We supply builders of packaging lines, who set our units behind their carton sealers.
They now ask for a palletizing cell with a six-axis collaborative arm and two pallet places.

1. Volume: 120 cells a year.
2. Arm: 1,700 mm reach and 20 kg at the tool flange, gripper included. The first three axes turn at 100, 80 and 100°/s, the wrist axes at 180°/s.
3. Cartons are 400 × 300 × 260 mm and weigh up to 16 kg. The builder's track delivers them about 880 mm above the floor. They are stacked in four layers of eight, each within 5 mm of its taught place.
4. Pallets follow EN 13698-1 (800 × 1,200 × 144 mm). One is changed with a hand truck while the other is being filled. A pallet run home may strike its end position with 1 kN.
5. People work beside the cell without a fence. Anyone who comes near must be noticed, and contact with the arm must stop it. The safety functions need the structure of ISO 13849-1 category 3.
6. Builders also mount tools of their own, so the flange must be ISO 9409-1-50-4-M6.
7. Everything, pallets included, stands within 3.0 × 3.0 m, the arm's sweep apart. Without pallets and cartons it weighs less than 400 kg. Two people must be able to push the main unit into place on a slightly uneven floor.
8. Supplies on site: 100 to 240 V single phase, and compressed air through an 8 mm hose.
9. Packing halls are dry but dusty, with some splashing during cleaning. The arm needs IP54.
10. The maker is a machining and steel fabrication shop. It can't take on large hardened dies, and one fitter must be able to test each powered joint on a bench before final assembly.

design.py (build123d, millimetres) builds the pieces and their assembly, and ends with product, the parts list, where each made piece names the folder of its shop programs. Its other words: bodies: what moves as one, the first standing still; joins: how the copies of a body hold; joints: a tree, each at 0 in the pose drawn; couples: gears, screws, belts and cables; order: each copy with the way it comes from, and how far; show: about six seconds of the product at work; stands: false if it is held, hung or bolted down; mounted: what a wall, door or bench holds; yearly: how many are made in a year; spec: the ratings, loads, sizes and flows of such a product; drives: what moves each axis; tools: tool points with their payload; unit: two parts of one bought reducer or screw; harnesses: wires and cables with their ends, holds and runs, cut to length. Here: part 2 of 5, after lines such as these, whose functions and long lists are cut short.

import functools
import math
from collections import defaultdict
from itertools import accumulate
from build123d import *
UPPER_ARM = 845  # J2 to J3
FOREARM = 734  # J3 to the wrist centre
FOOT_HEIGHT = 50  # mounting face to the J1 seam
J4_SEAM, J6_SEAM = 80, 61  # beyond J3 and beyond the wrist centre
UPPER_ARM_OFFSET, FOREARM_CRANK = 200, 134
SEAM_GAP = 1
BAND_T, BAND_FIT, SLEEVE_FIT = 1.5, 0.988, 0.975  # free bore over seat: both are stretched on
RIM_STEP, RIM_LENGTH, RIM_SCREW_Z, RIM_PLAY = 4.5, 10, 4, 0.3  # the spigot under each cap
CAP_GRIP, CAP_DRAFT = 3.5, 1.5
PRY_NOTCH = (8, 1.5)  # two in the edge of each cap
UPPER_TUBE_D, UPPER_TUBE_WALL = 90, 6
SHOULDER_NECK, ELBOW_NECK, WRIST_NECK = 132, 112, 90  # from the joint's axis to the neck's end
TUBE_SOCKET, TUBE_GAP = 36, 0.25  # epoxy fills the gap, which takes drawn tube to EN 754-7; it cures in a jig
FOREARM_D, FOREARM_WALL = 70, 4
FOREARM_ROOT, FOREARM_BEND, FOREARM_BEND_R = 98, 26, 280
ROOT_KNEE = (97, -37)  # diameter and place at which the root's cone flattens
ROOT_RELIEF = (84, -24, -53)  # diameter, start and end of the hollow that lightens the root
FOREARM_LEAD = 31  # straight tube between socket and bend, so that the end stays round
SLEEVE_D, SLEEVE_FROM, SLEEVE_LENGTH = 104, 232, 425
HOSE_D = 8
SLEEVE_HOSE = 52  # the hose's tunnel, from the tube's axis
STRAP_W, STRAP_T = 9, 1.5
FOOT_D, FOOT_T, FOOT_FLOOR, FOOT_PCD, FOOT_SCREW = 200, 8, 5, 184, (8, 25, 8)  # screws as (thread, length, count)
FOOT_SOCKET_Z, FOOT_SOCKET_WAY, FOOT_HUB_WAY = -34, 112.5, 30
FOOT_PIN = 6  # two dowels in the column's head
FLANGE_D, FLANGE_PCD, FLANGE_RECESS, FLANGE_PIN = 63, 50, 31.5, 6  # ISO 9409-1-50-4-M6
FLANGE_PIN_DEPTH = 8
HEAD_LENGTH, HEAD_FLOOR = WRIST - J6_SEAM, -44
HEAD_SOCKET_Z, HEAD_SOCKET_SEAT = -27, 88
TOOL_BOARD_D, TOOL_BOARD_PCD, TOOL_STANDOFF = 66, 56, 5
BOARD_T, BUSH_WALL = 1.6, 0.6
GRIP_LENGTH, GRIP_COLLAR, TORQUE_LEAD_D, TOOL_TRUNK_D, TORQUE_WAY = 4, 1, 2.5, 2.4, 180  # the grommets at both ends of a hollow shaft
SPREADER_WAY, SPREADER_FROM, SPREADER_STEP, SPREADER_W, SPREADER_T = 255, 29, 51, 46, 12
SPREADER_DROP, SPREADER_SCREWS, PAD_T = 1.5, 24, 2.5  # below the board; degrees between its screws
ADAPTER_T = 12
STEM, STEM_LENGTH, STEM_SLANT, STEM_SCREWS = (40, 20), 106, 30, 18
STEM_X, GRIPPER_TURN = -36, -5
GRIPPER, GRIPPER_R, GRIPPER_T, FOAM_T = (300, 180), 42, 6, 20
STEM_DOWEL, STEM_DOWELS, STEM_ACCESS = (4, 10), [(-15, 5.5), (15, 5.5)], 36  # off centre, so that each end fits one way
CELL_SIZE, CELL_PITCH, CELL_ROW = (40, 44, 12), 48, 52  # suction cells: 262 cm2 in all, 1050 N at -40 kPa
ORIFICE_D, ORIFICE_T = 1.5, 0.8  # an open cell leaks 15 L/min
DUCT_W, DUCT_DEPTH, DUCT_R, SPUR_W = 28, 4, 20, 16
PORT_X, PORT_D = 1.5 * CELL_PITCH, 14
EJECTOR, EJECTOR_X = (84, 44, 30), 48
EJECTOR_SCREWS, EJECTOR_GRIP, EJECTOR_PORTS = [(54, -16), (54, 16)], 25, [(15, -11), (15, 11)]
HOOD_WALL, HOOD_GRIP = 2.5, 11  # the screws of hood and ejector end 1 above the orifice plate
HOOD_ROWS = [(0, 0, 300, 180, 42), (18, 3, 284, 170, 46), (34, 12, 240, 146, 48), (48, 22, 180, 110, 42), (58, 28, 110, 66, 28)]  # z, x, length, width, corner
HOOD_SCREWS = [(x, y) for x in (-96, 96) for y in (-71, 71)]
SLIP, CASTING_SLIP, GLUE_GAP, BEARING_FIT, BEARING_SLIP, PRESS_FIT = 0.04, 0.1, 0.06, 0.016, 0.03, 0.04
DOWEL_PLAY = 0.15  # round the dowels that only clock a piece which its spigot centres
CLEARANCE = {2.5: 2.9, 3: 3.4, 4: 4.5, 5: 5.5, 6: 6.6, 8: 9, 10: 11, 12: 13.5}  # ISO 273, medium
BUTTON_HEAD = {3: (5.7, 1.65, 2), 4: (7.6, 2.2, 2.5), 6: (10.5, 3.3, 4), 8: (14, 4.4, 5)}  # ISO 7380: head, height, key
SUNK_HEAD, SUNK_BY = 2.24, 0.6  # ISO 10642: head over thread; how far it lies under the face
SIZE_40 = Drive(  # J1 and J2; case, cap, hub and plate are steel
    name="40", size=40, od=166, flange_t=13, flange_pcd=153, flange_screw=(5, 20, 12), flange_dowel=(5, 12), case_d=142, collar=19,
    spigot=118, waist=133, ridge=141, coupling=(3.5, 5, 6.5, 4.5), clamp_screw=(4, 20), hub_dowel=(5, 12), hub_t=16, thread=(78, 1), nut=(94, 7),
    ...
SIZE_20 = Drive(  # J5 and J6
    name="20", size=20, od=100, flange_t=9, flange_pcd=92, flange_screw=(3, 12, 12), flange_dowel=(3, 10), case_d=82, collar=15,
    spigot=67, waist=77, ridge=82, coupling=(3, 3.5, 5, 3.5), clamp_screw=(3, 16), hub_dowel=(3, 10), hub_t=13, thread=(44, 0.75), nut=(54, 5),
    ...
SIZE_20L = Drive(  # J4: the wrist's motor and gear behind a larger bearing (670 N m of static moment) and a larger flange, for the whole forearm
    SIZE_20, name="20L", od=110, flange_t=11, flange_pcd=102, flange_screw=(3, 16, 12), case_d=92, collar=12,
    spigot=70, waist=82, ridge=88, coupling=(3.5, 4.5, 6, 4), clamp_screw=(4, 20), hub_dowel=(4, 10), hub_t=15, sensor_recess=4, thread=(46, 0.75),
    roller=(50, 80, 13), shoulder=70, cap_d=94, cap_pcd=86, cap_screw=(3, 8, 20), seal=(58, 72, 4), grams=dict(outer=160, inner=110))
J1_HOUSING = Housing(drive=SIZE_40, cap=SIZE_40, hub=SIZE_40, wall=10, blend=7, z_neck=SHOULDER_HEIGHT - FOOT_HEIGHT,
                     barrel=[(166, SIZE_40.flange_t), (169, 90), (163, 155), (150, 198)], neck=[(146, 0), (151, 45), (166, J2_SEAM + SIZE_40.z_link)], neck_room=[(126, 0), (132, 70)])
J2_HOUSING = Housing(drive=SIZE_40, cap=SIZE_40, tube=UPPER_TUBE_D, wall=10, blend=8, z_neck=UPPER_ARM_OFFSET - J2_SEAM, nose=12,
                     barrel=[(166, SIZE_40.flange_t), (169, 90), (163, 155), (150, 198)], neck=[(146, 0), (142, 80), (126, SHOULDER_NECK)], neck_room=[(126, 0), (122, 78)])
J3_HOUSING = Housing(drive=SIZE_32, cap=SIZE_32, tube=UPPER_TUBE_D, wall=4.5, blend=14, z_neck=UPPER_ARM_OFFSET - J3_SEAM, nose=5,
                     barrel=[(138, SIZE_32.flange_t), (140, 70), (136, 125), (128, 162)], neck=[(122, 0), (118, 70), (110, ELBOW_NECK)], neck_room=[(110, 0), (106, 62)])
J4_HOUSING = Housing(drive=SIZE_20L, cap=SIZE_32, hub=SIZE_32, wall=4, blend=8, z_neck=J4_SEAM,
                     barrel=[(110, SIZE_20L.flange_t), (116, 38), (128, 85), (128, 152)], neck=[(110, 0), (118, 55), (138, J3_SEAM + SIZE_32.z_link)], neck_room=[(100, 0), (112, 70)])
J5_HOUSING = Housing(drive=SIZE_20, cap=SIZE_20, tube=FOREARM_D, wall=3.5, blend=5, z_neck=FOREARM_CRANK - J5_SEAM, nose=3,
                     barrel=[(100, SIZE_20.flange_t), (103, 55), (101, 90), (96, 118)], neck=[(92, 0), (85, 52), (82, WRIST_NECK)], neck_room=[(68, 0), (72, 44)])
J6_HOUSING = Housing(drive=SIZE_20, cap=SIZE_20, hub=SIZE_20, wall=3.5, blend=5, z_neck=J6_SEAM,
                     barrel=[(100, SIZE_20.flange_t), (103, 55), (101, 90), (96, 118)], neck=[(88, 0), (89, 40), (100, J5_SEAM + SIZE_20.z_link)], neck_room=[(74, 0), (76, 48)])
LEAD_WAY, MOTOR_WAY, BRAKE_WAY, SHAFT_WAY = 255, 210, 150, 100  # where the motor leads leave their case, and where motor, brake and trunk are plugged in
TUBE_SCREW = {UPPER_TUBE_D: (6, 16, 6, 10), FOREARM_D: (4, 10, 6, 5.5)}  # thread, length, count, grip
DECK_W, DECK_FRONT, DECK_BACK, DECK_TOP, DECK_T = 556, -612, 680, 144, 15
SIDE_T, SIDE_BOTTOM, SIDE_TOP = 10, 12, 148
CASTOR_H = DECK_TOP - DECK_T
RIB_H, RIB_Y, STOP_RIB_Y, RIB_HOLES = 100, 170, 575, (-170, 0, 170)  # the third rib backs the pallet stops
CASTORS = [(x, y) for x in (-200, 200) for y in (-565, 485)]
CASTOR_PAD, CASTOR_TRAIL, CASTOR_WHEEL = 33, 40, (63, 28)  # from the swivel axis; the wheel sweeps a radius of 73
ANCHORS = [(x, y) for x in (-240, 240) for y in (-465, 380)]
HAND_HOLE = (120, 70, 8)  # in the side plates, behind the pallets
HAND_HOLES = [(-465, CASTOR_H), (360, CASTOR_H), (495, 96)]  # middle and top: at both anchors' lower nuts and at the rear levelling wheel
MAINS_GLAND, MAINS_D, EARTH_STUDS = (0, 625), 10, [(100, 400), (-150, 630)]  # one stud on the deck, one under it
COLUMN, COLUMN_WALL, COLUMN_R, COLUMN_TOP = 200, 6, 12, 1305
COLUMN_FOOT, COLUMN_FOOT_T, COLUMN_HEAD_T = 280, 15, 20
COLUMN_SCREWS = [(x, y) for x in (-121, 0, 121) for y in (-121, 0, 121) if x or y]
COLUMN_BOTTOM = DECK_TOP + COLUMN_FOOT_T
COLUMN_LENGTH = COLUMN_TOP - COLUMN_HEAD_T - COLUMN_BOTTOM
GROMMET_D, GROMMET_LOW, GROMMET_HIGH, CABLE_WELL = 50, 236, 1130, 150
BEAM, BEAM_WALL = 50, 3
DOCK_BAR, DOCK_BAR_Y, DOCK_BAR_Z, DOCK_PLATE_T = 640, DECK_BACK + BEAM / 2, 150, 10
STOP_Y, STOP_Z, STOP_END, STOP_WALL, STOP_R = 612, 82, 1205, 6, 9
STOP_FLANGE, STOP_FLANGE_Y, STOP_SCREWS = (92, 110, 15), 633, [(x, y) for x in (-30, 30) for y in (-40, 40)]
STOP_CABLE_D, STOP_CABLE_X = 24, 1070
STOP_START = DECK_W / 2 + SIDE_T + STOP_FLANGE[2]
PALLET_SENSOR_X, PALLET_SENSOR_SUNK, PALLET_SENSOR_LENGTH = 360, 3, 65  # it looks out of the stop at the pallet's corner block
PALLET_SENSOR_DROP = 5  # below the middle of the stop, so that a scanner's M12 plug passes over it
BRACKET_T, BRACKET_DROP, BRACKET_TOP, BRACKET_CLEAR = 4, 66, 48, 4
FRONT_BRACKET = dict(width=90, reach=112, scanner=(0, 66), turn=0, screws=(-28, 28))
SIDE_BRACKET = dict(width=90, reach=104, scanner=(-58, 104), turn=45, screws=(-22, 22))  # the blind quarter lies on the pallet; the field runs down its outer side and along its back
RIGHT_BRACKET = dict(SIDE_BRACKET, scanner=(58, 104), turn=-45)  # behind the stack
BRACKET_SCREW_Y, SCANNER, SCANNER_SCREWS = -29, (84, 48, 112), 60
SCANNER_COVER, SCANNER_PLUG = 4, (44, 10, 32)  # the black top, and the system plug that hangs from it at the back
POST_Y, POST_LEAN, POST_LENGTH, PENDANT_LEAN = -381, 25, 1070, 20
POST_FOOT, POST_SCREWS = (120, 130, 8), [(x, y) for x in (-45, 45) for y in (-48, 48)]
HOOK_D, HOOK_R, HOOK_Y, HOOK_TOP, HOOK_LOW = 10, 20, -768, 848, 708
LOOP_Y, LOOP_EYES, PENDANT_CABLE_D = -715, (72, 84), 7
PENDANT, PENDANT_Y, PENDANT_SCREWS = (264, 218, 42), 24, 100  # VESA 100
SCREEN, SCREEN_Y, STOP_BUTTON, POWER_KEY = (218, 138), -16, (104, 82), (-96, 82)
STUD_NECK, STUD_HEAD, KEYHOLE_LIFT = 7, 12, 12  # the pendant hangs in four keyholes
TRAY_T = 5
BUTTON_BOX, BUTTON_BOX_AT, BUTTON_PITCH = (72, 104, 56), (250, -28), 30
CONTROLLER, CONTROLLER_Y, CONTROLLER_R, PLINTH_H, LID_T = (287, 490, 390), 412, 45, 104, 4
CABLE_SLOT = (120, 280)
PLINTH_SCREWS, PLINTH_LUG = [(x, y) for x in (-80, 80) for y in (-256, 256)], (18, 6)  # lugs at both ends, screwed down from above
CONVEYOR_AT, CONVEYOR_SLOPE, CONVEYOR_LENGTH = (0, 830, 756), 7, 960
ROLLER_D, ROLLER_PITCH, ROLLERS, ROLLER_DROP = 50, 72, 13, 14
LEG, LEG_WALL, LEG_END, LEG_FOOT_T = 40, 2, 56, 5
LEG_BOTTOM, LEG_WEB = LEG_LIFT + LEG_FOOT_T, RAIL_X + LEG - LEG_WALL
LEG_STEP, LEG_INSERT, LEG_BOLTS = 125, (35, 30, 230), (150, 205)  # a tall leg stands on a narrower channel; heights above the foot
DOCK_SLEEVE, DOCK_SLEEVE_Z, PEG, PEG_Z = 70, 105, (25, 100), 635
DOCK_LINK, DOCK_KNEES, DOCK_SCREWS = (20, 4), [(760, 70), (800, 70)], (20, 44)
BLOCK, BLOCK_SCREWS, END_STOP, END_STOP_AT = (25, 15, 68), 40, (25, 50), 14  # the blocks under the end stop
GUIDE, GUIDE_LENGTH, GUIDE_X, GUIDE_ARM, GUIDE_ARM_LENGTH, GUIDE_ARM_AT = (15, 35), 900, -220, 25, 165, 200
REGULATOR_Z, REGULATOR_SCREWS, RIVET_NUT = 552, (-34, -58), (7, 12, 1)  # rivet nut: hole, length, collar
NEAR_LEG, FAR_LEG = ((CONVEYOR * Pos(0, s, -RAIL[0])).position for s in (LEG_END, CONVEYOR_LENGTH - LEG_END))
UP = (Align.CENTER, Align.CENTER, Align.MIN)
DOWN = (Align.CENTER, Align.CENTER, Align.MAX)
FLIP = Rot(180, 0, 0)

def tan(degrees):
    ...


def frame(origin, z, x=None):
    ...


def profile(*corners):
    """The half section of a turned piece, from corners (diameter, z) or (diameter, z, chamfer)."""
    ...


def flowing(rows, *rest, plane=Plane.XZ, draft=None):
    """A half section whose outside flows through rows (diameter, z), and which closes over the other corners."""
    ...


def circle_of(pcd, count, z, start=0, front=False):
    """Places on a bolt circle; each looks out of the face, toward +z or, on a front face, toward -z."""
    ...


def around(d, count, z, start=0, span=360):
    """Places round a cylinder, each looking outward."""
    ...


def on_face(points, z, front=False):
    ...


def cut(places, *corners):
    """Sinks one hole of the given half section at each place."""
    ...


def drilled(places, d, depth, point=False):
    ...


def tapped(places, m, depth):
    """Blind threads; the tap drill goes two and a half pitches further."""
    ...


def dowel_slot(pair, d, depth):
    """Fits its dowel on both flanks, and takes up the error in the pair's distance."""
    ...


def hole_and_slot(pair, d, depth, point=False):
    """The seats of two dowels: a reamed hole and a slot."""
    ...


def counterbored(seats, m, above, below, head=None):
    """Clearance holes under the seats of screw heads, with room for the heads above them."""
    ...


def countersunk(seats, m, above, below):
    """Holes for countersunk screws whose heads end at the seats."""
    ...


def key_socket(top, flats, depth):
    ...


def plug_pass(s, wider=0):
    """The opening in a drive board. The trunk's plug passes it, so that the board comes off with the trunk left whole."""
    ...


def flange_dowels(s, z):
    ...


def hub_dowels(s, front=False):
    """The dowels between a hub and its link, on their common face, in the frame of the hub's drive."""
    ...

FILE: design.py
def make_rotor_shaft(s):
    """Hollow; from the front it carries wave generator, bearing, rotor, bearing, brake hub and encoder hub."""
    start, end, front, back, step = s.z_spline - s.generator_hub, s.z_tube_seal, s.z_plate + s.plate_length, s.z_stack + s.stack, s.z_back + s.brake_hub_h
    hub, journal, shoulder, rotor = s.hub_seat + PRESS_FIT, s.shaft + BEARING_FIT, s.shaft + 3.5, s.rotor_bore - SLIP
    with BuildPart() as shaft:
        revolve(profile((s.shaft_bore, start), (hub, start, 0.5), (hub, s.z_plate - 1), (journal, s.z_plate - 1, 0.2), (journal, front), (shoulder, front), (shoulder, s.z_stack),
                        (rotor, s.z_stack, 0.5), (rotor, back), (s.rotor_bore + 3, back), (s.rotor_bore + 3, back + 2), (shoulder, back + 2), (shoulder, s.z_wall),
                        (journal, s.z_wall), (journal, s.z_back + 2, 0.2), (hub, s.z_back + 2), (hub, step, 0.2), (s.end_seat - SLIP, step),
                        (s.end_seat - SLIP, end, 0.3), (s.shaft_bore, end)))
    return shaft.part


def polar(radius, angle):
    return radius * math.cos(math.radians(angle)), radius * math.sin(math.radians(angle))


def board_plugs(s):
    """The sockets of a drive board: trunk to the neck, trunk to the hollow shaft, motor and brake (underneath), torque sensor."""
    neck, shaft, motor, brake, torque = s.sockets
    return {"J1": (neck, 0), "J2": polar(shaft, SHAFT_WAY), "J3": polar(motor, MOTOR_WAY), "J4": polar(brake, BRAKE_WAY), "J5": (-torque, 13)}


def make_drive_board(s):
    with BuildPart() as board:
        with BuildSketch():
            Circle(s.board_d / 2)
            with Locations((s.board_flat, 0)):  # the wires pass here on their way to the neck
                Rectangle(s.board_d, s.board_d, align=(Align.MIN, Align.CENTER), mode=Mode.SUBTRACT)
            if s is SIZE_40:
                with Locations(Rot(0, 0, SPREADER_WAY) * Pos(SPREADER_STEP - 0.5, 0)):
                    Rectangle(s.board_d, s.board_d, align=(Align.MIN, Align.CENTER), mode=Mode.SUBTRACT)
        extrude(amount=BOARD_T)
        extrude(Rot(0, 0, TORQUE_WAY) * plug_pass(s), BOARD_T, mode=Mode.SUBTRACT)
        drilled(circle_of(s.brake_pcd, 3, BOARD_T, 60), 3.2, BOARD_T)
        pegs = [Rot(0, 0, turn) * Pos(reach, side * s.pegs / 2, BOARD_T) for reach, turn in zip(s.sockets, (0, SHAFT_WAY)) for side in (-1, 1)]
        drilled(pegs + on_face([board_plugs(s)["J3"]] * (s is SIZE_40), BOARD_T), 3, BOARD_T)  # the sockets' pegs
    return board.part


SPREADER_AT = Pos(0, 0, SIZE_40.z_board) * Rot(0, 0, SPREADER_WAY)


def spreader_seats(d=SIZE_40.rim - 2 * (RIM_STEP + SUNK_BY)):
    """The two screws that draw a heat spreader against the housing's rim, under the cap."""
    return around(d, 2, J1_HOUSING.z_rim + RIM_SCREW_Z, SPREADER_WAY - SPREADER_SCREWS / 2, 2 * SPREADER_SCREWS)


def spreader_outline():
    with BuildSketch() as outline:
        Circle((SIZE_40.rim_bore - SLIP) / 2)
        with Locations((SPREADER_FROM, 0)):
            Rectangle(SIZE_40.rim_bore, SPREADER_W, align=(Align.MIN, Align.CENTER), mode=Mode.INTERSECT)
        fillet(outline.vertices(), 3)
    return outline.sketch


def make_heat_spreader():
    """Leads the 13 W of a 24 A bridge from the gap pad into the housing, on which it lies with heat paste."""
    with BuildPart() as spreader:
        extrude(Pos(0, 0, -SPREADER_DROP) * spreader_outline(), SPREADER_T)
        with Locations((SPREADER_STEP, 0, BOARD_T + PAD_T)):
            Box(SPREADER_STEP, SPREADER_W, SPREADER_T, align=(Align.MAX, Align.CENTER, Align.MAX), mode=Mode.SUBTRACT)
        tapped([SPREADER_AT.inverse() * seat for seat in spreader_seats(SIZE_40.rim_bore)], 3, 7)
    return spreader.part


# ================================================================ links
def tube_seats(tube, grip=None):
    """The screws that hold a tube in its socket, in the frame of the socket's mouth."""
    _, _, count, usual = TUBE_SCREW[tube]
    return around(tube + 2 * (usual if grip is None else grip), count, -TUBE_SOCKET / 2, 30)


def rim_seats(s, grip=0):
    return around(s.rim - 2 * RIM_STEP + 2 * grip, 3, RIM_SCREW_Z, 60)


def neck_plane(h):
    return Plane((0, 0, h.z_neck), x_dir=(0, 0, 1), z_dir=(0, 1, 0))


@functools.cache
def housing_skin(h):
    """The outside of a housing as it is cast, between its three machined ends."""
    with BuildPart() as skin:
        revolve(flowing(h.barrel, plane=Plane.XZ.rotated((0, 0, 180))))
        revolve(flowing(h.neck, plane=neck_plane(h)), Axis((0, 0, h.z_neck), (1, 0, 0)))
        barrel, neck = (face for face in skin.faces() if face.geom_type != GeomType.PLANE)
        fillet([edge for edge in barrel.edges() if edge in neck.edges()], h.blend)
        if h.tube:
            fillet(skin.faces().sort_by(Axis.X)[-1].edges(), h.nose)
    return skin.part


def barrel_room(h, stock=0):
    """The hollow round the drive: the collar that takes the gear case, the wall, and the rim under the cap."""
    s, rim = h.drive, h.cap.rim_bore
    seat = stock * (s is SIZE_40)  # this rim is bored for the heat spreader
    collar, wide = s.flange_t + s.collar, s.od + 1 - 2 * h.wall
    rows = [(d - 2 * h.wall, z) for d, z in h.barrel[1:-1] if z > collar + 12]
    return [(s.case_d - 2 * stock, s.flange_t), (s.case_d - 2 * stock, collar - stock), (wide, collar + (wide - s.case_d) / 2), *rows,
            (max(h.cap.rim - 2 * h.wall, rim + 2), h.z_rim - 10), (rim, h.z_rim - 4), *[(rim - 2 * seat, h.z_rim - 4 + seat)] * bool(seat), (rim - 2 * seat, h.z_rim + RIM_LENGTH)]


def neck_bores(h):
    """The neck's bore for a hub's spigot or a tube, and its depth."""
    return (h.hub.spigot, h.hub.z_face - h.hub.z_link + 3) if h.hub else (h.tube + 2 * TUBE_GAP, TUBE_SOCKET)


def neck_room(h, stock=0):
    """The hollow of the neck, out to its mouth; a tube stops on a ledge."""
    socket, depth = neck_bores(h)
    floor, mouth = h.reach - depth, socket - 2 * stock
    start = [(socket, floor)] * bool(stock) if h.hub else [(h.tube - 8, floor - 4), (h.tube - 8, floor + stock)]
    return [*h.neck_room, *start, (mouth, floor + stock + bool(stock)), (mouth, h.reach)]


def link_flange(s):
    """Corners of the flange by which a link is clamped to a hub, from its bore round to the link's outside."""
    return (s.spigot, s.z_face, 0.5), (s.ridge, s.z_face), (s.ridge, s.z_heel), (s.waist, s.z_heel), (s.waist, s.z_link), (s.od, s.z_link)


def dowel_holes(s, place=Location()):
    drilled([place * seat for seat in hub_dowels(s)], s.hub_dowel[0] + DOWEL_PLAY, s.hub_dowel[1] / 2 + 1, point=True)


def hub_place(h):
    """The frame of the drive whose hub a neck takes."""
    return h.mouth * Pos(0, 0, -h.hub.z_face)


def housing(h):
    s, neck_axis = h.drive, Axis((0, 0, h.z_neck), (1, 0, 0))
    (socket, _), rim, top = neck_bores(h), h.cap.rim - 2 * RIM_STEP, h.z_rim + RIM_LENGTH
    with BuildPart() as body:
        add(housing_skin(h))
        revolve(profile((0, h.z_rim), (rim, h.z_rim), (rim, top - s.groove_w), (h.cap.rim_seal_d, top - s.groove_w), (h.cap.rim_seal_d, top), (0, top)))
        if h.hub:
            revolve(hub_place(h) * profile(*link_flange(h.hub)[:-1], (socket, h.hub.z_link)), neck_axis)
        revolve(profile((0, s.flange_t), *barrel_room(h), (0, top)), mode=Mode.SUBTRACT)
        cut(neck_axis.location, (0, 0), *neck_room(h), (0, h.reach))
        cut(Pos(0, 0, s.flange_t), (0, 0), (s.case_d + 2, 0), (s.case_d - 2, 2), (0, 2))  # lead-in for the O-ring
        m, length, count = s.flange_screw
        tapped(circle_of(s.flange_pcd, count, s.flange_t, 180 / count, front=True), m, length + m + 1.5 - s.flange_t)
        drilled(flange_dowels(s, s.flange_t), s.flange_dowel[0], s.flange_dowel[1] / 2 + 1, point=True)  # reamed
        drilled([Pos(0, 0, h.z_rim) * seat for seat in rim_seats(h.cap)], 3, RIM_STEP + 1)  # tapped through
        if s is SIZE_40:
            cut(Pos(0, 0, top), (0, 0), (s.rim_bore + 1, 0), (s.rim_bore - 1, -1), (0, -1))
            countersunk(spreader_seats(), 3, 1, RIM_STEP)
        if h.hub:
            dowel_holes(h.hub, hub_place(h))
        else:
            cut(h.mouth, (0, 0), (socket + 1, 0), (socket - 1, -1), (0, -1))
            countersunk([h.mouth * seat for seat in tube_seats(h.tube)], TUBE_SCREW[h.tube][0], 20, 11)
    return body.part


def make_j1_housing():
    return housing(J1_HOUSING)


def make_j2_housing():
    return housing(J2_HOUSING)


def make_j3_housing():
    return housing(J3_HOUSING)


def make_j4_housing():
    return housing(J4_HOUSING)


def make_j5_housing():
    return housing(J5_HOUSING)


def make_j6_housing():
    return housing(J6_HOUSING)


def cap_shell(s):
    """The outside of a cap, with a sunk flat at its crown, and the room in it."""
    (flat, top), (waist, waist_z), skirt, wall = s.dome[-1], s.dome[-2], s.rim - 2 * RIM_STEP + RIM_PLAY, 3
    with BuildPart() as outside:
        revolve(flowing([(s.rim, 0), *s.dome], (flat - 4, top), (flat - 7, top - 1), (0, top - 1), (0, 0), draft=CAP_DRAFT))
    with BuildPart() as room:
        ledge = RIM_LENGTH + 0.2  # shuts the O-ring in
        revolve(flowing([(skirt - 1.6, ledge), (waist - 5, waist_z - 2), (flat - 3, top - wall - 1)], (0, top - wall - 1), (0, 0), (skirt + 0.25, 0), (skirt - 0.1, ledge), draft=CAP_DRAFT))
    return outside.part, room.part


def pry_notches(s):
    with BuildPart() as notches:
        Box(PRY_NOTCH[0], s.rim + 4, PRY_NOTCH[1], align=UP)
    return notches.part


def make_cap(s):
    """The domed cover over a drive board; a screwdriver in its notches lifts it off the O-ring."""
    outside, room = cap_shell(s)
    with BuildPart() as cap:
        add(outside)
        add(room, mode=Mode.SUBTRACT)
        add(pry_notches(s), mode=Mode.SUBTRACT)
        countersunk(rim_seats(s, CAP_GRIP), 3, 2, RIM_STEP)
    return cap.part


def make_band(s):
    """Covers the clamp that holds a link on its hub."""
    with BuildPart() as band:
        with BuildSketch():
            Circle(s.od / 2)
            Circle(s.od / 2 - s.band_wall, mode=Mode.SUBTRACT)
        extrude(amount=-SEAM_GAP - s.z_link)
    return band.part


FOOT_SOCKET = around(SIZE_40.od - 2, 1, FOOT_SOCKET_Z)[0]
FOOT_DOWELS = circle_of(FOOT_PCD, 2, -FOOT_HEIGHT, 90, front=True)


def make_foot():
    """Its floor closes the arm from below; the trunk's plug pair and spare loop lie on it."""
    s, bottom, floor = SIZE_40, -FOOT_HEIGHT, FOOT_FLOOR - FOOT_HEIGHT
    with BuildPart() as foot:
        revolve(profile(*link_flange(s), (s.od, bottom + FOOT_T), (FOOT_D, bottom + FOOT_T, 1.5), (FOOT_D, bottom, 0.5), (0, bottom), (0, floor), (s.spigot, floor)))
        drilled(circle_of(FOOT_PCD, FOOT_SCREW[2], bottom, 22.5, front=True), CLEARANCE[FOOT_SCREW[0]], FOOT_T)
        hole_and_slot(FOOT_DOWELS, FOOT_PIN, FOOT_T)
        dowel_holes(s, Rot(0, 0, FOOT_HUB_WAY))
        cut(FOOT_SOCKET, (0, 20), (24, 20), (24, 0), (20, 0), (20, -26), (0, -26))  # M20 x 1.5
    return foot.part


UPPER_TUBE_FROM = SHOULDER_NECK - TUBE_SOCKET
UPPER_TUBE_TO = UPPER_ARM - ELBOW_NECK + TUBE_SOCKET


def make_upper_tube():
    with BuildPart() as tube:
        with BuildSketch(Plane.XY.offset(UPPER_TUBE_FROM)):
            Circle(UPPER_TUBE_D / 2)
            Circle(UPPER_TUBE_D / 2 - UPPER_TUBE_WALL, mode=Mode.SUBTRACT)
        extrude(amount=UPPER_TUBE_TO - UPPER_TUBE_FROM)
        for z in (SHOULDER_NECK, UPPER_TUBE_TO):
            drilled([Pos(0, 0, z) * Rot(0, 0, 90) * seat for seat in tube_seats(UPPER_TUBE_D, 0)], TUBE_SCREW[UPPER_TUBE_D][0], UPPER_TUBE_WALL + 1)  # tapped through
    return tube.part


def pear(large, small, apart):
    """The outline round a circle and a smaller one at -y, given as radii."""
    lean = math.degrees(math.asin((large - small) / apart))
    a, b = Vector(large, 0).rotate(Axis.Z, -lean), Vector(small, 0).rotate(Axis.Z, -lean) - Vector(0, apart)
    with BuildSketch() as outline:
        with BuildLine():
            ThreePointArc(a, (0, large), (-a.X, a.Y))
            Line((-a.X, a.Y), (-b.X, b.Y))
            ThreePointArc((-b.X, b.Y), (0, -apart - small), b)
            Line(b, a)
        make_face()
    return outline.sketch


def make_sleeve():
    """Pads the upper arm and leads the air hose along it."""
    with BuildPart() as sleeve:
        extrude(pear(SLEEVE_D / 2, HOSE_D + 1, SLEEVE_HOSE), SLEEVE_LENGTH, dir=(0, 0, 1))
        drilled(Pos(0, 0, SLEEVE_LENGTH), UPPER_TUBE_D * SLEEVE_FIT, SLEEVE_LENGTH)
        drilled(Pos(0, -SLEEVE_HOSE, SLEEVE_LENGTH), HOSE_D + 0.4, SLEEVE_LENGTH)
    return sleeve.part


STRAP_HOSE = (FOREARM_D + HOSE_D) / 2 + 1


def make_hose_strap():
    with BuildPart() as strap:
        with BuildSketch():
            Circle(FOREARM_D / 2 + STRAP_T)
            with Locations((STRAP_HOSE, 0)):
                Circle(HOSE_D / 2 + STRAP_T)
                Circle(HOSE_D / 2 + 0.1, mode=Mode.SUBTRACT)
            Circle(FOREARM_D / 2, mode=Mode.SUBTRACT)
        extrude(amount=STRAP_W / 2, both=True)
    return strap.part


ROOT_MOUTH = Pos(0, 0, -FOREARM_ROOT) * FLIP


def root_relief():
    d, start, end = ROOT_RELIEF
    return [(SIZE_20L.spigot, start), (d, start - 2), (d, end), (SIZE_20L.spigot, end)]


def make_forearm_root(relieved=True):
    s, end, socket, m = SIZE_20L, -FOREARM_ROOT, FOREARM_D + 2 * TUBE_GAP, TUBE_SCREW[FOREARM_D][0]
    floor = end + TUBE_SOCKET
    with BuildPart() as root:
        revolve(profile(*link_flange(s), (s.od, s.z_link - 1), ROOT_KNEE, (FOREARM_D + 8, end, 1.5), (socket, end, 0.5), (socket, floor),
                        (FOREARM_D - 8, floor), (FOREARM_D - 8, floor + 4), (s.spigot, floor + 8), *root_relief()[::-1] * relieved))
        dowel_holes(s)
        countersunk([ROOT_MOUTH * seat for seat in tube_seats(FOREARM_D)], m, 8, 7)
    return root.part


FOREARM_FROM = J4_SEAM + FOREARM_ROOT - TUBE_SOCKET
FOREARM_TO = FOREARM - WRIST_NECK + TUBE_SOCKET
FOREARM_KNEE = J4_SEAM + FOREARM_ROOT + FOREARM_LEAD + FOREARM_BEND_R * tan(FOREARM_BEND / 2)


@functools.cache
def forearm_path():
    with BuildLine() as path:
        FilletPolyline((0, 0, FOREARM_FROM), (0, 0, FOREARM_KNEE), (0, FOREARM_CRANK, FOREARM_KNEE + FOREARM_CRANK / tan(FOREARM_BEND)),
                       (0, FOREARM_CRANK, FOREARM_TO), radius=FOREARM_BEND_R)
    return path.wire()


def make_forearm():
    """Cranked, so that the wrist centre stays on the J4 axis."""
    with BuildPart() as tube:
        with BuildSketch(Plane.XY.offset(FOREARM_FROM)):
            Circle(FOREARM_D / 2)
            Circle(FOREARM_D / 2 - FOREARM_WALL, mode=Mode.SUBTRACT)
        sweep(path=forearm_path())
        for end in (Pos(0, 0, FOREARM_FROM + TUBE_SOCKET), Pos(0, FOREARM_CRANK, FOREARM_TO)):
            drilled([end * Rot(0, 0, 90) * seat * Pos(0, 0, 1) for seat in tube_seats(FOREARM_D, 0)], TUBE_SCREW[FOREARM_D][0], FOREARM_WALL + 2)  # tapped through
    return tube.part


TOOL_SOCKETS = around(HEAD_SOCKET_SEAT, 2, HEAD_SOCKET_Z, -30, 120)


def make_tool_head():
    """Ends in the tool flange, ISO 9409-1-50-4-M6, and houses the tool board."""
    s, face = SIZE_20, -HEAD_LENGTH
    with BuildPart() as head:
        revolve(profile(*link_flange(s), (s.od, s.z_link - 1), (78, face + 7, 2), (FLANGE_D, face + 7), (FLANGE_D, face, 0.5), (FLANGE_RECESS, face, 0.5),
                        (FLANGE_RECESS, face + 6), (0, face + 6), (0, HEAD_FLOOR), (s.spigot, HEAD_FLOOR)))
        dowel_holes(s)
        tapped(circle_of(FLANGE_PCD, 4, face, 45, front=True), 6, 10)
        drilled(circle_of(FLANGE_PCD, 1, face, front=True), FLANGE_PIN, FLANGE_PIN_DEPTH, point=True)  # reamed
        tapped(circle_of(TOOL_BOARD_PCD, 2, HEAD_FLOOR, 90), 3, 6)
        cut(TOOL_SOCKETS, (0, 6), (12.5, 6), (12.5, 0), (8, 0), (8, -13), (0, -13))  # M8 x 0.5
    return head.part


def make_tool_board():
    with BuildPart() as board:
        Cylinder(TOOL_BOARD_D / 2, BOARD_T, align=UP)
        drilled(circle_of(TOOL_BOARD_PCD, 2, BOARD_T, 90), 3.2, BOARD_T)
    return board.part


def make_tool_socket():
    with BuildPart() as socket:
        revolve(profile((0, -9), (8, -9), (8, 0), (11, 0), (11, 6, 0.5), (7, 6), (7, 5), (0, 5)))
    return socket.part


ARM_SOCKET_LENGTH, ARM_SOCKET_THREAD, ARM_PLUG_REACH, ARM_PLUG_DROP = 29, 10, 54, 34


def make_arm_socket():
    with BuildPart() as socket:
        revolve(profile((0, -16), (20, -16), (20, 0), (23, 0), (23, ARM_SOCKET_LENGTH), (0, ARM_SOCKET_LENGTH)))
    return socket.part


def make_arm_plug():
    face, nut, back = ARM_SOCKET_LENGTH, ARM_SOCKET_LENGTH - ARM_SOCKET_THREAD, ARM_PLUG_REACH + 12
    with BuildPart() as plug:
        revolve(profile((0, face), (23, face), (23, nut), (27, nut, 0.5), (27, face + 8), (24, face + 8), (24, back, 2), (0, back)))
        with Locations(Pos(0, 0, ARM_PLUG_REACH) * Rot(0, 90, 0)):
            Cylinder(9.5, ARM_PLUG_DROP, align=UP)
    return plug.part


# ================================================================ gripper
STEM_HOLES = [(-STEM_SCREWS / 2, 0), (STEM_SCREWS / 2, 0)]
STEM_TOP = Pos(0, 0, STEM_LENGTH) * Rot(0, -STEM_SLANT, 0)
STEM_FOOT = Pos(STEM_X, 0) * Rot(0, 0, -GRIPPER_TURN)
CELLS = [((k - 2.5) * CELL_PITCH, y) for k in range(6) for y in (-CELL_ROW, 0, CELL_ROW) if y or k not in (1, 2)]
SPURS = [((CELL_PITCH / 2, 0), (2.5 * CELL_PITCH, 0)), ((PORT_X, -CELL_ROW), (PORT_X, CELL_ROW))]
STEM_DOWEL_DEPTH = STEM_DOWEL[1] / 2 + 1
ADAPTER_PILOT_AND_PIN = Location(), *circle_of(FLANGE_PCD, 1, 0, front=True)
ADAPTER_DOWELS = on_face(STEM_DOWELS, 0, front=True)
PLATE_DOWELS = [STEM_FOOT * place for place in on_face(STEM_DOWELS, -GRIPPER_T, front=True)]


def make_gripper_adapter():
    with BuildPart() as adapter:
        revolve(profile((0, 0), (FLANGE_D, 0, 1), (FLANGE_D, ADAPTER_T, 0.5), (FLANGE_RECESS - SLIP, ADAPTER_T), (FLANGE_RECESS - SLIP, ADAPTER_T + 4, 0.5), (0, ADAPTER_T + 4)))
        drilled(circle_of(FLANGE_PCD, 4, ADAPTER_T, 45), CLEARANCE[6], ADAPTER_T)
        dowel_slot(ADAPTER_PILOT_AND_PIN, FLANGE_PIN, ADAPTER_T)
        counterbored(on_face(STEM_HOLES, ADAPTER_T - 3), 6, 8, ADAPTER_T)
        hole_and_slot(ADAPTER_DOWELS, STEM_DOWEL[0], STEM_DOWEL_DEPTH, point=True)
    return adapter.part


def stem_dowels():
    return [STEM_TOP * place for place in on_face(STEM_DOWELS, 0)] + on_face(STEM_DOWELS, 0, front=True)


def make_gripper_stem():
    with BuildPart() as stem:
        Box(*STEM, STEM_LENGTH + STEM[0], align=UP)
        split(bisect_by=Plane(STEM_TOP), keep=Keep.BOTTOM)
        tapped([STEM_TOP * place for place in on_face(STEM_HOLES, 0)], 6, 13)
        tapped(on_face(STEM_HOLES, 0, front=True), 8, 17)
        drilled(stem_dowels(), STEM_DOWEL[0], STEM_DOWEL_DEPTH, point=True)  # reamed
    return stem.part


def gripper_outline():
    with BuildSketch() as outline:
        RectangleRounded(*GRIPPER, GRIPPER_R)
    return outline.sketch


def make_gripper_plate():
    """A ring duct and two spurs in its underside, closed by the orifice plate, lead the vacuum to every cell."""
    with BuildPart() as plate:
        extrude(gripper_outline(), -GRIPPER_T)
        with BuildSketch(Plane.XY.offset(-GRIPPER_T)):
            RectangleRounded(5 * CELL_PITCH + DUCT_W, 2 * CELL_ROW + DUCT_W, DUCT_R + DUCT_W / 2)
            RectangleRounded(5 * CELL_PITCH - DUCT_W, 2 * CELL_ROW - DUCT_W, DUCT_R - DUCT_W / 2, mode=Mode.SUBTRACT)
            for start, stop in SPURS:
                SlotCenterPoint((Vector(start) + Vector(stop)) / 2, stop, SPUR_W)
        extrude(amount=DUCT_DEPTH, mode=Mode.SUBTRACT)
        drilled(Pos(PORT_X, 0), PORT_D, GRIPPER_T)
        drilled([STEM_FOOT * place for place in on_face(STEM_HOLES, 0)], CLEARANCE[8], GRIPPER_T)
        hole_and_slot(PLATE_DOWELS, STEM_DOWEL[0], GRIPPER_T)
        drilled(on_face(EJECTOR_SCREWS + HOOD_SCREWS, 0), 4, GRIPPER_T)  # tapped through
    return plate.part


def make_orifice_plate():
    """Each cell draws through its own orifice, so that one over a gap or a dent doesn't vent the others."""
    with BuildPart() as plate:
        extrude(gripper_outline(), ORIFICE_T)
        drilled(on_face(CELLS, ORIFICE_T), ORIFICE_D, ORIFICE_T)
        drilled(Pos(STEM_X, 0, ORIFICE_T), STEM_ACCESS, ORIFICE_T)
    return plate.part


def make_gripper_foam():
    with BuildPart() as foam:
        extrude(gripper_outline(), FOAM_T)
        with BuildSketch(), Locations(CELLS):
            RectangleRounded(*CELL_SIZE)
        extrude(amount=FOAM_T, mode=Mode.SUBTRACT)
        drilled(Pos(STEM_X, 0, FOAM_T), STEM_ACCESS, FOAM_T)
    return foam.part


def hood_sections(wall):
    sections = []
    for z, x, length, width, corner in HOOD_ROWS:
        with BuildSketch(Plane((x, 0, z - wall * z / HOOD_ROWS[-1][0]))) as section:
            RectangleRounded(length - 2.4 * wall, width - 2.4 * wall, corner - wall)
        sections.append(section.sketch)
    return sections


def make_gripper_hood():
    top = HOOD_ROWS[-1][0]
    with BuildPart() as room:
        loft(hood_sections(HOOD_WALL))
        drilled(on_face(HOOD_SCREWS, top), 14, top)
    with BuildPart() as hood:
        loft(hood_sections(0))
        add(room.part, mode=Mode.SUBTRACT)
        counterbored(on_face(HOOD_SCREWS, HOOD_GRIP), 4, top, HOOD_GRIP, BUTTON_HEAD[4][0])
        with Locations(STEM_FOOT):
            Box(STEM[0] + 1, STEM[1] + 1, top + 1, align=UP, mode=Mode.SUBTRACT)
        drilled(on_face(EJECTOR_PORTS, top + 1), 16, top)
        with Locations((-105, 0, 5)), GridLocations(1, 10, 1, 5):  # exhaust
            Box(26, 3, top, align=UP, mode=Mode.SUBTRACT)
    return hood.part


EJECTOR_TOP = HOOD_ROWS[-1][0] + 6

def make_ejector():
    with BuildPart() as ejector:
        with Locations((EJECTOR_X, 0)):
            Box(*EJECTOR, align=UP)
        with Locations(EJECTOR_PORTS):
            Cylinder(7, EJECTOR_TOP, align=UP)
        counterbored(on_face(EJECTOR_SCREWS, EJECTOR_GRIP), 4, 8, EJECTOR_GRIP)
        drilled(Pos(PORT_X, 0) * FLIP, PORT_D, 15)
    return ejector.part


# ================================================================ base and column
def box_section(width, height, wall, radius=None):
    radius = radius or 2 * wall
    with BuildSketch() as section:
        RectangleRounded(width, height, radius)
        RectangleRounded(width - 2 * wall, height - 2 * wall, radius - wall, mode=Mode.SUBTRACT)
    return section.sketch


def bracket_screws(bracket):
    return [(x, BRACKET_SCREW_Y) for x in bracket["screws"]]


def scanner_screws(bracket):
    x, y = bracket["scanner"]
    u, v = polar(SCANNER_SCREWS / 2, bracket["turn"])
    return [(x - u, y - v), (x + u, y + v)]


FRONT_BRACKET_AT = Pos(0, DECK_FRONT - BRACKET_CLEAR) * Rot(0, 0, 180)
SIDE_BRACKET_X = SIDE_BRACKET["width"] / 2 - STOP_END


def make_deck():
    with BuildPart() as deck:
        with BuildSketch():
            with Locations((0, (DECK_FRONT + DECK_BACK) / 2)):
                Rectangle(DECK_W, DECK_BACK - DECK_FRONT)
            Circle(CABLE_WELL / 2, mode=Mode.SUBTRACT)
            with Locations((0, CONTROLLER_Y)):
                RectangleRounded(*CABLE_SLOT, 20, mode=Mode.SUBTRACT)
            with Locations(ANCHORS):
                Circle(7.5, mode=Mode.SUBTRACT)
        extrude(amount=DECK_T)
        drilled(on_face(COLUMN_SCREWS + CASTORS, DECK_T), 12, DECK_T)  # all tapped through
        drilled([Pos(0, POST_Y) * place for place in on_face(POST_SCREWS, DECK_T)], 8, DECK_T)
        drilled([FRONT_BRACKET_AT * place for place in on_face(bracket_screws(FRONT_BRACKET), DECK_T)], 6, DECK_T)
        drilled([Pos(0, CONTROLLER_Y) * place for place in on_face(PLINTH_SCREWS, DECK_T)], 6, DECK_T)
        drilled(on_face(EARTH_STUDS, DECK_T), 6, DECK_T)
        drilled(Pos(*MAINS_GLAND, DECK_T), 20, DECK_T)  # M20 x 1.5
    return deck.part


def make_side_plate():
    """x runs along the base and y up from the floor."""
    with BuildPart() as plate:
        with BuildSketch():
            with Locations(((DECK_FRONT + DECK_BACK) / 2, (SIDE_BOTTOM + SIDE_TOP) / 2)):
                RectangleRounded(DECK_BACK - DECK_FRONT, SIDE_TOP - SIDE_BOTTOM, 3)
            with Locations(HAND_HOLES):
                RectangleRounded(*HAND_HOLE, align=(Align.CENTER, Align.MAX), mode=Mode.SUBTRACT)
        extrude(amount=SIDE_T)
        drilled([Pos(STOP_FLANGE_Y, STOP_Z) * place for place in on_face(STOP_SCREWS, SIDE_T)], 10, SIDE_T)  # tapped through
        drilled(Pos(STOP_Y, STOP_Z, SIDE_T), STOP_CABLE_D, SIDE_T)
    return plate.part


def make_rib():
    with BuildPart() as rib:
        with BuildSketch():
            Rectangle(DECK_W, RIB_H)
            chamfer(vertices(), 12)  # clears the long welds
            with Locations([(x, 0) for x in RIB_HOLES]):
                SlotOverall(130, 60, mode=Mode.SUBTRACT)
        extrude(amount=SIDE_T)
    return rib.part


def make_dock_bar():
    with BuildPart() as bar:
        extrude(box_section(BEAM, BEAM, BEAM_WALL), DOCK_BAR)
    return bar.part


def make_dock_plate():
    with BuildPart() as plate:
        with BuildSketch():
            RectangleRounded(BEAM, BEAM, 2 * BEAM_WALL)
        extrude(amount=DOCK_PLATE_T)
        drilled(Pos(0, 0, DOCK_PLATE_T), 8, DOCK_PLATE_T)  # tapped through
    return plate.part


DOCK_HOLES = [(NEAR_LEG.Y - LEG / 2 - along, DOCK_SLEEVE_Z) for along in DOCK_SCREWS]


def make_dock_link():
    """Ties a conveyor leg's sleeve to the end of the dock bar, and so sets the pick point. x runs along the base and y up from the floor."""
    (width, thick), way_points = DOCK_LINK, [(DOCK_BAR_Y, DOCK_BAR_Z), *DOCK_KNEES, *DOCK_HOLES[::-1]]
    with BuildPart() as link:
        with BuildSketch():
            for start, stop in zip(way_points, way_points[1:]):
                SlotCenterPoint((Vector(start) + Vector(stop)) / 2, stop, width)
        extrude(amount=thick)
        drilled(Pos(DOCK_BAR_Y, DOCK_BAR_Z, thick), CLEARANCE[8], thick)
        drilled(on_face(DOCK_HOLES, thick), CLEARANCE[5], thick)
    return link.part


def make_castor_body():
    """A levelling castor, wound down on its pad at +x; the lifted wheel trails at -x, and is drawn as one with the fork."""
    (wheel, tread), top = CASTOR_WHEEL, CASTOR_H - 8
    with BuildPart() as castor:
        revolve(profile((0, top - 12), (70, top - 12), (70, top), (76, top), (76, CASTOR_H), (12, CASTOR_H), (12, CASTOR_H + 14, 1), (0, CASTOR_H + 14)))
        revolve(Pos(CASTOR_PAD, 0) * profile((0, 50), (74, 50, 3), (74, 88, 8), (56, 88), (56, top - 4), (0, top - 4)), Axis((CASTOR_PAD, 0), (0, 0, 1)))
        with BuildSketch(Plane.XZ):
            Polygon((10, top - 6), (-30, top - 6), (-CASTOR_TRAIL - 12, 28), (12 - CASTOR_TRAIL, 28), (10, 60), align=None)
        extrude(amount=tread / 2 + 5, both=True)
        with Locations((-CASTOR_TRAIL, 0, wheel / 2 + 8)):
            Cylinder(wheel / 2, tread, rotation=(90, 0, 0))
    return castor.part


def make_castor_pad():
    with BuildPart() as pad:
        revolve(profile((0, 0), (56, 0, 2), (56, 14, 4), (30, 14), (30, 30), (62, 30, 3), (62, 50), (0, 50)))
    return pad.part


ANCHOR_LENGTH = DECK_TOP + 16


def make_floor_anchor(length=ANCHOR_LENGTH):
    with BuildPart() as rod:
        Cylinder(6, length, align=DOWN)
    return rod.part


def make_mains_gland():
    with BuildPart() as gland:
        revolve(profile((MAINS_D, -DECK_T), (20, -DECK_T, 1), (20, 0), (27, 0), (27, 5, 1), (23, 5), (23, 25, 4), (MAINS_D, 25, 0.5)))
    return gland.part


def make_earth_stud():
    """Its toothed collar bites into the deck; the ring terminal lies between collar and nut."""
    with BuildPart() as stud:
        revolve(profile((0, -10), (6, -10, 0.6), (6, 0), (13, 0), (13, 3), (6, 3), (6, 4.2), (11, 4.2), (11, 9, 0.5), (6, 9), (6, 11, 0.5), (0, 11)))
    return stud.part


def make_knob_screw():
    with BuildPart() as knob:
        revolve(profile((0, -12), (6, -12, 0.6), (6, 0), (13, 0), (13, 10), (26, 12), (26, 20, 2), (0, 20)))
        with PolarLocations(15, 6):
            Cylinder(4, 20, align=UP, mode=Mode.SUBTRACT)
    return knob.part


def grommet_places():
    return [frame((0, -COLUMN / 2, GROMMET_LOW - COLUMN_BOTTOM), (0, -1, 0)), frame((-40, COLUMN / 2, GROMMET_HIGH - COLUMN_BOTTOM), (0, 1, 0))]


def make_column_tube():
    with BuildPart() as tube:
        extrude(box_section(COLUMN, COLUMN, COLUMN_WALL, COLUMN_R), COLUMN_LENGTH)
        drilled(grommet_places(), GROMMET_D, COLUMN_WALL)
    return tube.part


def make_column_foot():
    with BuildPart() as plate:
        with BuildSketch():
            RectangleRounded(COLUMN_FOOT, COLUMN_FOOT, 6)
            Circle(CABLE_WELL / 2, mode=Mode.SUBTRACT)
        extrude(amount=COLUMN_FOOT_T)
        drilled(on_face(COLUMN_SCREWS, COLUMN_FOOT_T), CLEARANCE[12], COLUMN_FOOT_T)
    return plate.part


def make_column_head():
    with BuildPart() as plate:
        with BuildSketch():
            RectangleRounded(COLUMN, COLUMN, COLUMN_R)
            Circle(30, mode=Mode.SUBTRACT)
        extrude(amount=COLUMN_HEAD_T)
        drilled(circle_of(FOOT_PCD, FOOT_SCREW[2], COLUMN_HEAD_T, FOOT_SOCKET_WAY + 22.5), FOOT_SCREW[0], COLUMN_HEAD_T)  # tapped through
        drilled(circle_of(FOOT_PCD, 2, COLUMN_HEAD_T, FOOT_SOCKET_WAY + 90), FOOT_PIN, COLUMN_HEAD_T)  # reamed for dowels
    return plate.part


def grommet(hole, wall):
    with BuildPart() as ring:
        revolve(profile((hole - 7, 4, 1), (hole + 10, 4, 2), (hole + 10, 0), (hole, 0), (hole, -wall), (hole + 2, -wall), (hole - 2, -wall - 4), (hole - 7, -wall - 4, 1)))
    return ring.part


def make_column_grommet():
    return grommet(GROMMET_D, COLUMN_WALL)


def make_stop_grommet():
    return grommet(STOP_CABLE_D, STOP_WALL)


def stop_back(side, x, drop=0):
    """A place on the face of a pallet stop that looks away from the pallet."""
    return frame((side * BEAM / 2, -drop, x - STOP_START), (side, 0, 0))


def make_pallet_stop():
    with BuildPart() as beam:
        extrude(box_section(BEAM, BEAM, STOP_WALL, STOP_R), STOP_END - STOP_START)
        drilled([frame((0, BEAM / 2, -SIDE_BRACKET_X - x - STOP_START), (0, 1, 0)) for x in SIDE_BRACKET["screws"]], 6, STOP_WALL)  # tapped through
        drilled(stop_back(-1, STOP_CABLE_X), STOP_CABLE_D, STOP_WALL)
        drilled(stop_back(-1, PALLET_SENSOR_X, PALLET_SENSOR_DROP), 12, STOP_WALL)  # M12 x 1
        drilled(stop_back(1, PALLET_SENSOR_X, PALLET_SENSOR_DROP), 12.5, STOP_WALL)
    return beam.part


def make_right_pallet_stop():
    with BuildPart() as beam:
        add(mirror(make_pallet_stop(), Plane.YZ, mode=Mode.PRIVATE))
    return beam.part


def screwed_plate(size, holes, m=8, tube_x=0):
    with BuildPart() as plate:
        with BuildSketch():
            RectangleRounded(size[0], size[1], 5)
        extrude(amount=size[2])
        drilled(on_face(holes, size[2]), CLEARANCE[m], size[2])
        drilled(Pos(tube_x, 0, size[2]), STOP_CABLE_D, size[2])  # vents the tube, and passes a cable
    return plate.part


def make_stop_flange():
    """Reaches back from the tube, the way that a pallet pushes; its front edge and the weld there are flush with the tube's face."""
    return screwed_plate(STOP_FLANGE, STOP_SCREWS, 10, STOP_Y - STOP_FLANGE_Y)


def make_pallet_sensor():
    """Its lock nut stands on z = 0. The block of a pallet that is pushed home lies 4 from its lens."""
    face, back = PALLET_SENSOR_SUNK - BEAM, PALLET_SENSOR_SUNK - BEAM + PALLET_SENSOR_LENGTH
    with BuildPart() as sensor:
        revolve(profile((0, face), (12, face, 1), (12, 0), (18, 0), (18, 4), (11, 4), (11, back, 1), (0, back)))
    return sensor.part


def scanner_seat(bracket):
    with BuildSketch() as seat, Locations(bracket["scanner"]):
        RectangleRounded(SCANNER[0] + BRACKET_T, SCANNER[0] + BRACKET_T, BRACKET_T, rotation=bracket["turn"])
    return seat.sketch


def scanner_bracket(bracket):
    """A Z of sheet: its top lies on z = 0, and its web hangs beyond y = 0."""
    t, reach = BRACKET_T, bracket["reach"]
    with BuildPart() as part:
        with BuildSketch(Plane.YZ) as section:
            Polygon((-BRACKET_TOP, 0), (0, 0), (0, -BRACKET_DROP), (reach, -BRACKET_DROP), (reach, t - BRACKET_DROP), (t, t - BRACKET_DROP), (t, t), (-BRACKET_TOP, t), align=None)
            for corner, radius in (((0, 0), t), ((t, t), 2 * t), ((t, t - BRACKET_DROP), t), ((0, -BRACKET_DROP), 2 * t)):
                fillet(section.vertices().sort_by_distance(corner)[0], radius)
        extrude(amount=bracket["width"] / 2, both=True)
        extrude(Pos(0, 0, -BRACKET_DROP) * scanner_seat(bracket), t)
        drilled(on_face(bracket_screws(bracket), t), CLEARANCE[6], t)
        drilled(on_face(scanner_screws(bracket), t - BRACKET_DROP), CLEARANCE[5], t)
    return part.part


def make_front_scanner_bracket():
    return scanner_bracket(FRONT_BRACKET)


def make_side_scanner_bracket():
    return scanner_bracket(SIDE_BRACKET)


def make_right_scanner_bracket():
    return scanner_bracket(RIGHT_BRACKET)


def make_scanner_body():
    side, height, _ = SCANNER
    with BuildPart() as body:
        with BuildSketch():
            RectangleRounded(side, side, 7)
        extrude(amount=height)
        chamfer(body.edges().group_by(Axis.Z)[-1], 2)
        with Locations((0, side / 2, height / 2)):
            Box(56, 3, 28, mode=Mode.SUBTRACT)  # display
        with Locations((0, 8, height / 2)), GridLocations(side, 1, 2, 1):
            Box(3, 40, 24, mode=Mode.SUBTRACT)  # sunk side panels
        drilled(on_face([(-SCANNER_SCREWS / 2, 0), (SCANNER_SCREWS / 2, 0)], 0, front=True), 5, 10)
    return body.part


def make_scanner_head():
    side, low, top = SCANNER
    with BuildPart() as head:
        with BuildSketch(Plane.XY.offset(low)):
            RectangleRounded(side - 4, side - 4, 5)
            with Locations((0, -side / 2)):
                Rectangle(*SCANNER_PLUG[:2])
        extrude(amount=SCANNER_COVER)
        with Locations((0, -side / 2, low + SCANNER_COVER)):
            Box(*SCANNER_PLUG, align=(Align.CENTER, Align.MAX, Align.MAX))
        chamfer(head.faces().sort_by(Axis.Y)[0].edges(), 1.5)
        revolve(profile((0, low), (76, low), (72, low + 10), (52, low + 14), (76, top - 18), (80, top - 18), (80, top - 6), (62, top), (0, top)))
    return head.part


# ================================================================ post, pendant and controller
POST = Pos(0, POST_Y, DECK_TOP + POST_FOOT[2]) * Rot(POST_LEAN, 0, 0)
POST_MITRE = 90 - POST_LEAN - PENDANT_LEAN
POST_TOP = Pos(0, 0, POST_LENGTH) * Rot(POST_MITRE, 0, 0)
PENDANT_HOLES = [(x * PENDANT_SCREWS / 2, y * PENDANT_SCREWS / 2) for x in (-1, 1) for y in (-1, 1)]
BOX_HOLES = [(0, -36), (0, 36)]


def make_post():
    with BuildPart() as post:
        extrude(box_section(BEAM, BEAM, BEAM_WALL), POST_LENGTH + BEAM, both=True)
        split(bisect_by=Plane(Rot(-POST_LEAN, 0, 0)))
        split(bisect_by=Plane(POST_TOP), keep=Keep.BOTTOM)
    return post.part


def make_post_foot():
    return screwed_plate(POST_FOOT, POST_SCREWS)


def hook_corners():
    on_post = lambda z: POST_Y - (z - POST.position.Z) * tan(POST_LEAN)
    return [(0, round(on_post(HOOK_TOP)) + 15, HOOK_TOP), (0, HOOK_Y, HOOK_TOP), (0, HOOK_Y, HOOK_LOW), (0, round(on_post(HOOK_LOW)) + 15, HOOK_LOW)]


def make_cable_hook():
    with BuildPart() as hook:
        with BuildLine():
            FilletPolyline(hook_corners(), radius=HOOK_R)
        with BuildSketch(Plane(hook_corners()[0], z_dir=(0, -1, 0))):
            Circle(HOOK_D / 2)
        sweep()
    return hook.part


def make_cable_strap():
    """Hangs from the hook, and carries the two turns of the pendant cable's coil."""
    with BuildPart() as strap:
        with BuildSketch():
            Rectangle(2 * STRAP_T, LOOP_EYES[-1], align=(Align.CENTER, Align.MAX))
            for drop, d in ((0, HOOK_D), *((drop, PENDANT_CABLE_D + 0.2) for drop in LOOP_EYES)):
                with Locations((0, -drop)):
                    Circle(d / 2 + STRAP_T)
                    Circle(d / 2, mode=Mode.SUBTRACT)
        extrude(amount=STRAP_W / 2, both=True)
    return strap.part


def make_pendant_tray():
    (x, y), (width, height, _) = BUTTON_BOX_AT, BUTTON_BOX
    left, top, right, bottom = 12 - PENDANT[0] / 2, PENDANT_Y + 80, x + width / 2, y - height / 2
    with BuildPart() as tray:
        with BuildSketch():
            Polygon((left, bottom), (right, bottom), (right, bottom + height), (-left, bottom + height), (-left, top), (left, top), align=None)
            fillet(vertices(), 8)
        extrude(amount=TRAY_T)
        with BuildSketch(), Locations((0, PENDANT_Y)), Locations(PENDANT_HOLES):
            SlotCenterPoint((0, KEYHOLE_LIFT / 2), (0, 0.25), STUD_NECK + 0.5)
            with Locations((0, KEYHOLE_LIFT)):
                Circle(STUD_HEAD / 2 + 1)
        extrude(amount=TRAY_T, mode=Mode.SUBTRACT)
        drilled([Pos(x, y) * place for place in on_face(BOX_HOLES, TRAY_T)], CLEARANCE[4], TRAY_T)
    return tray.part


def seam(width, height, corner, z):
    """The groove where the two shells of a case meet."""
    extrude(Pos(0, 0, z) * box_section(width + 1, height + 1, 1.5, corner + 0.5), 1.5, mode=Mode.SUBTRACT)


def make_pendant_stud():
    neck = TRAY_T + 0.3
    with BuildPart() as stud:
        revolve(profile((0, -8), (4, -8, 0.4), (4, 0), (STUD_NECK, 0), (STUD_NECK, neck), (STUD_HEAD, neck, 0.3), (STUD_HEAD, neck + 3, 1), (0, neck + 3)))
        key_socket(neck + 3, 3, 2.5)
    return stud.part


def make_pendant_case():
    width, height, thick = PENDANT
    with BuildPart() as case:
        with BuildSketch():
            RectangleRounded(width, height, 22)
        extrude(amount=thick)
        fillet(case.edges().filter_by(Plane.XY), 6)
        with Locations((0, SCREEN_Y, thick)):
            Box(SCREEN[0] + 3, SCREEN[1] + 3, 3, align=DOWN, mode=Mode.SUBTRACT)
        with BuildSketch(Plane.XY.offset(thick)), Locations(POWER_KEY):
            SlotOverall(30, 12)
        extrude(amount=1)
        seam(width, height, 22, thick - 14)
        drilled(on_face(PENDANT_HOLES, 0, front=True), 4, 10)
    return case.part


def make_pendant_screen():
    with BuildPart() as screen:
        Box(*SCREEN, 2, align=UP)
    return screen.part


def make_emergency_stop():
    with BuildPart() as button:
        revolve(profile((0, 0), (22, 0), (22, 12), (32, 14), (32, 24, 3), (0, 24)))
    return button.part


def make_button_box():
    width, height, thick = BUTTON_BOX
    with BuildPart() as box:
        with BuildSketch():
            RectangleRounded(width, height, 8)
        extrude(amount=thick)
        fillet(box.edges().group_by(Axis.Z)[-1], 4)
        seam(width, height, 8, thick - 15)
        with Locations(frame((0, -height / 2, thick / 2), (0, -1, 0))):
            Cylinder(10, 22, align=UP)  # gland
        drilled(on_face(BOX_HOLES, 0, front=True), 4, 10)
    return box.part


def make_push_button():
    with BuildPart() as button:
        revolve(profile((0, 0), (27, 0), (27, 7, 1.5), (21, 7), (21, 10, 1), (0, 10)))
    return button.part


def controller_outline(inset=0):
    with BuildSketch() as outline:
        RectangleRounded(CONTROLLER[0] - 2 * inset, CONTROLLER[1] - 2 * inset, CONTROLLER_R - inset)
    return outline.sketch


def make_controller_plinth():
    width, length, _ = CONTROLLER
    with BuildPart() as plinth:
        extrude(controller_outline(), PLINTH_H)
        extrude(controller_outline(8), PLINTH_H, mode=Mode.SUBTRACT)
        for plane, span in ((Plane.YZ, length), (Plane.XZ, width)):
            with BuildSketch(plane), Locations((0, PLINTH_H / 2)):
                RectangleRounded(span - 2 * CONTROLLER_R - 10, 56, 16)
            extrude(amount=length, both=True, mode=Mode.SUBTRACT)
        with BuildSketch():
            for x, y in PLINTH_SCREWS:
                SlotCenterPoint((x, y - math.copysign(4.5, y)), (x, y), PLINTH_LUG[0])
        extrude(amount=PLINTH_LUG[1])
        drilled(on_face(PLINTH_SCREWS, PLINTH_LUG[1]), CLEARANCE[6], PLINTH_LUG[1])
    return plinth.part


def make_controller_case():
    height = CONTROLLER[2] - PLINTH_H - LID_T
    with BuildPart() as case:
        extrude(controller_outline(), height)
        for side in (-1, 1):  # hand holds
            with BuildSketch(Plane.XZ.offset(side * CONTROLLER[1] / 2)), Locations((0, height - 36)):
                SlotOverall(120, 34)
            extrude(amount=30, both=True, mode=Mode.SUBTRACT)
    return case.part


def make_controller_lid():
    with BuildPart() as lid:
        extrude(controller_outline(2), LID_T)
        chamfer(lid.edges().group_by(Axis.Z)[-1], 2)
    return lid.part


# ================================================================ conveyor
ROLLER_AT = [CONVEYOR_LENGTH / 2 + (k - (ROLLERS - 1) / 2) * ROLLER_PITCH for k in range(ROLLERS)]
GUSSET_AT = (LEG_END, CONVEYOR_LENGTH - LEG_END)
BLOCK_AT = (END_STOP_AT, END_STOP_AT + BLOCK_SCREWS)
GUIDE_ARMS = (GUIDE_ARM_AT, CONVEYOR_LENGTH - GUIDE_ARM_AT)
SIDE_ROD_LENGTH = (FAR_LEG.Y - NEAR_LEG.Y - LEG) / math.cos(math.radians(CONVEYOR_SLOPE))


def channel(width, flange, wall):
    """Its back lies on the x axis, and its flanges stand toward +y."""
    with BuildSketch() as section:
        Rectangle(width, flange, align=(Align.CENTER, Align.MIN))
        with Locations((0, wall)):
            Rectangle(width - 2 * wall, flange, align=(Align.CENTER, Align.MIN), mode=Mode.SUBTRACT)
    return section.sketch


def leg_channel(top):
    """Open toward the other leg, where a spanner reaches the foot's nut; it ends under the sloping rail."""
    extrude(channel(LEG, LEG, LEG_WALL), math.floor(top - LEG_BOTTOM - LEG / 2 * tan(CONVEYOR_SLOPE)))


def make_short_leg():
    with BuildPart() as leg:
        leg_channel(NEAR_LEG.Z)
        drilled([frame((0, 0, REGULATOR_Z - LEG_BOTTOM + z), (0, -1, 0)) for z in REGULATOR_SCREWS], RIVET_NUT[0], LEG_WALL)
    return leg.part


def leg_bolts():
    return [frame((0, 0, z), (0, -1, 0)) for z in LEG_BOLTS]


def make_tall_leg():
    with BuildPart() as leg:
        leg_channel(FAR_LEG.Z)
        split(bisect_by=Plane.XY.offset(LEG_STEP))
        drilled(leg_bolts(), CLEARANCE[8], LEG_WALL)
    return leg.part


def make_leg_insert():
    width, flange, length = LEG_INSERT
    with BuildPart() as insert:
        extrude(channel(width, flange, LEG_WALL), length)
        drilled(leg_bolts(), CLEARANCE[8], LEG_WALL)
    return insert.part


def make_leg_foot():
    with BuildPart() as foot:
        with BuildSketch():
            RectangleRounded(LEG, LEG, LEG_WALL / 2)
            Circle(CLEARANCE[12] / 2, mode=Mode.SUBTRACT)
        extrude(amount=LEG_FOOT_T)
    return foot.part
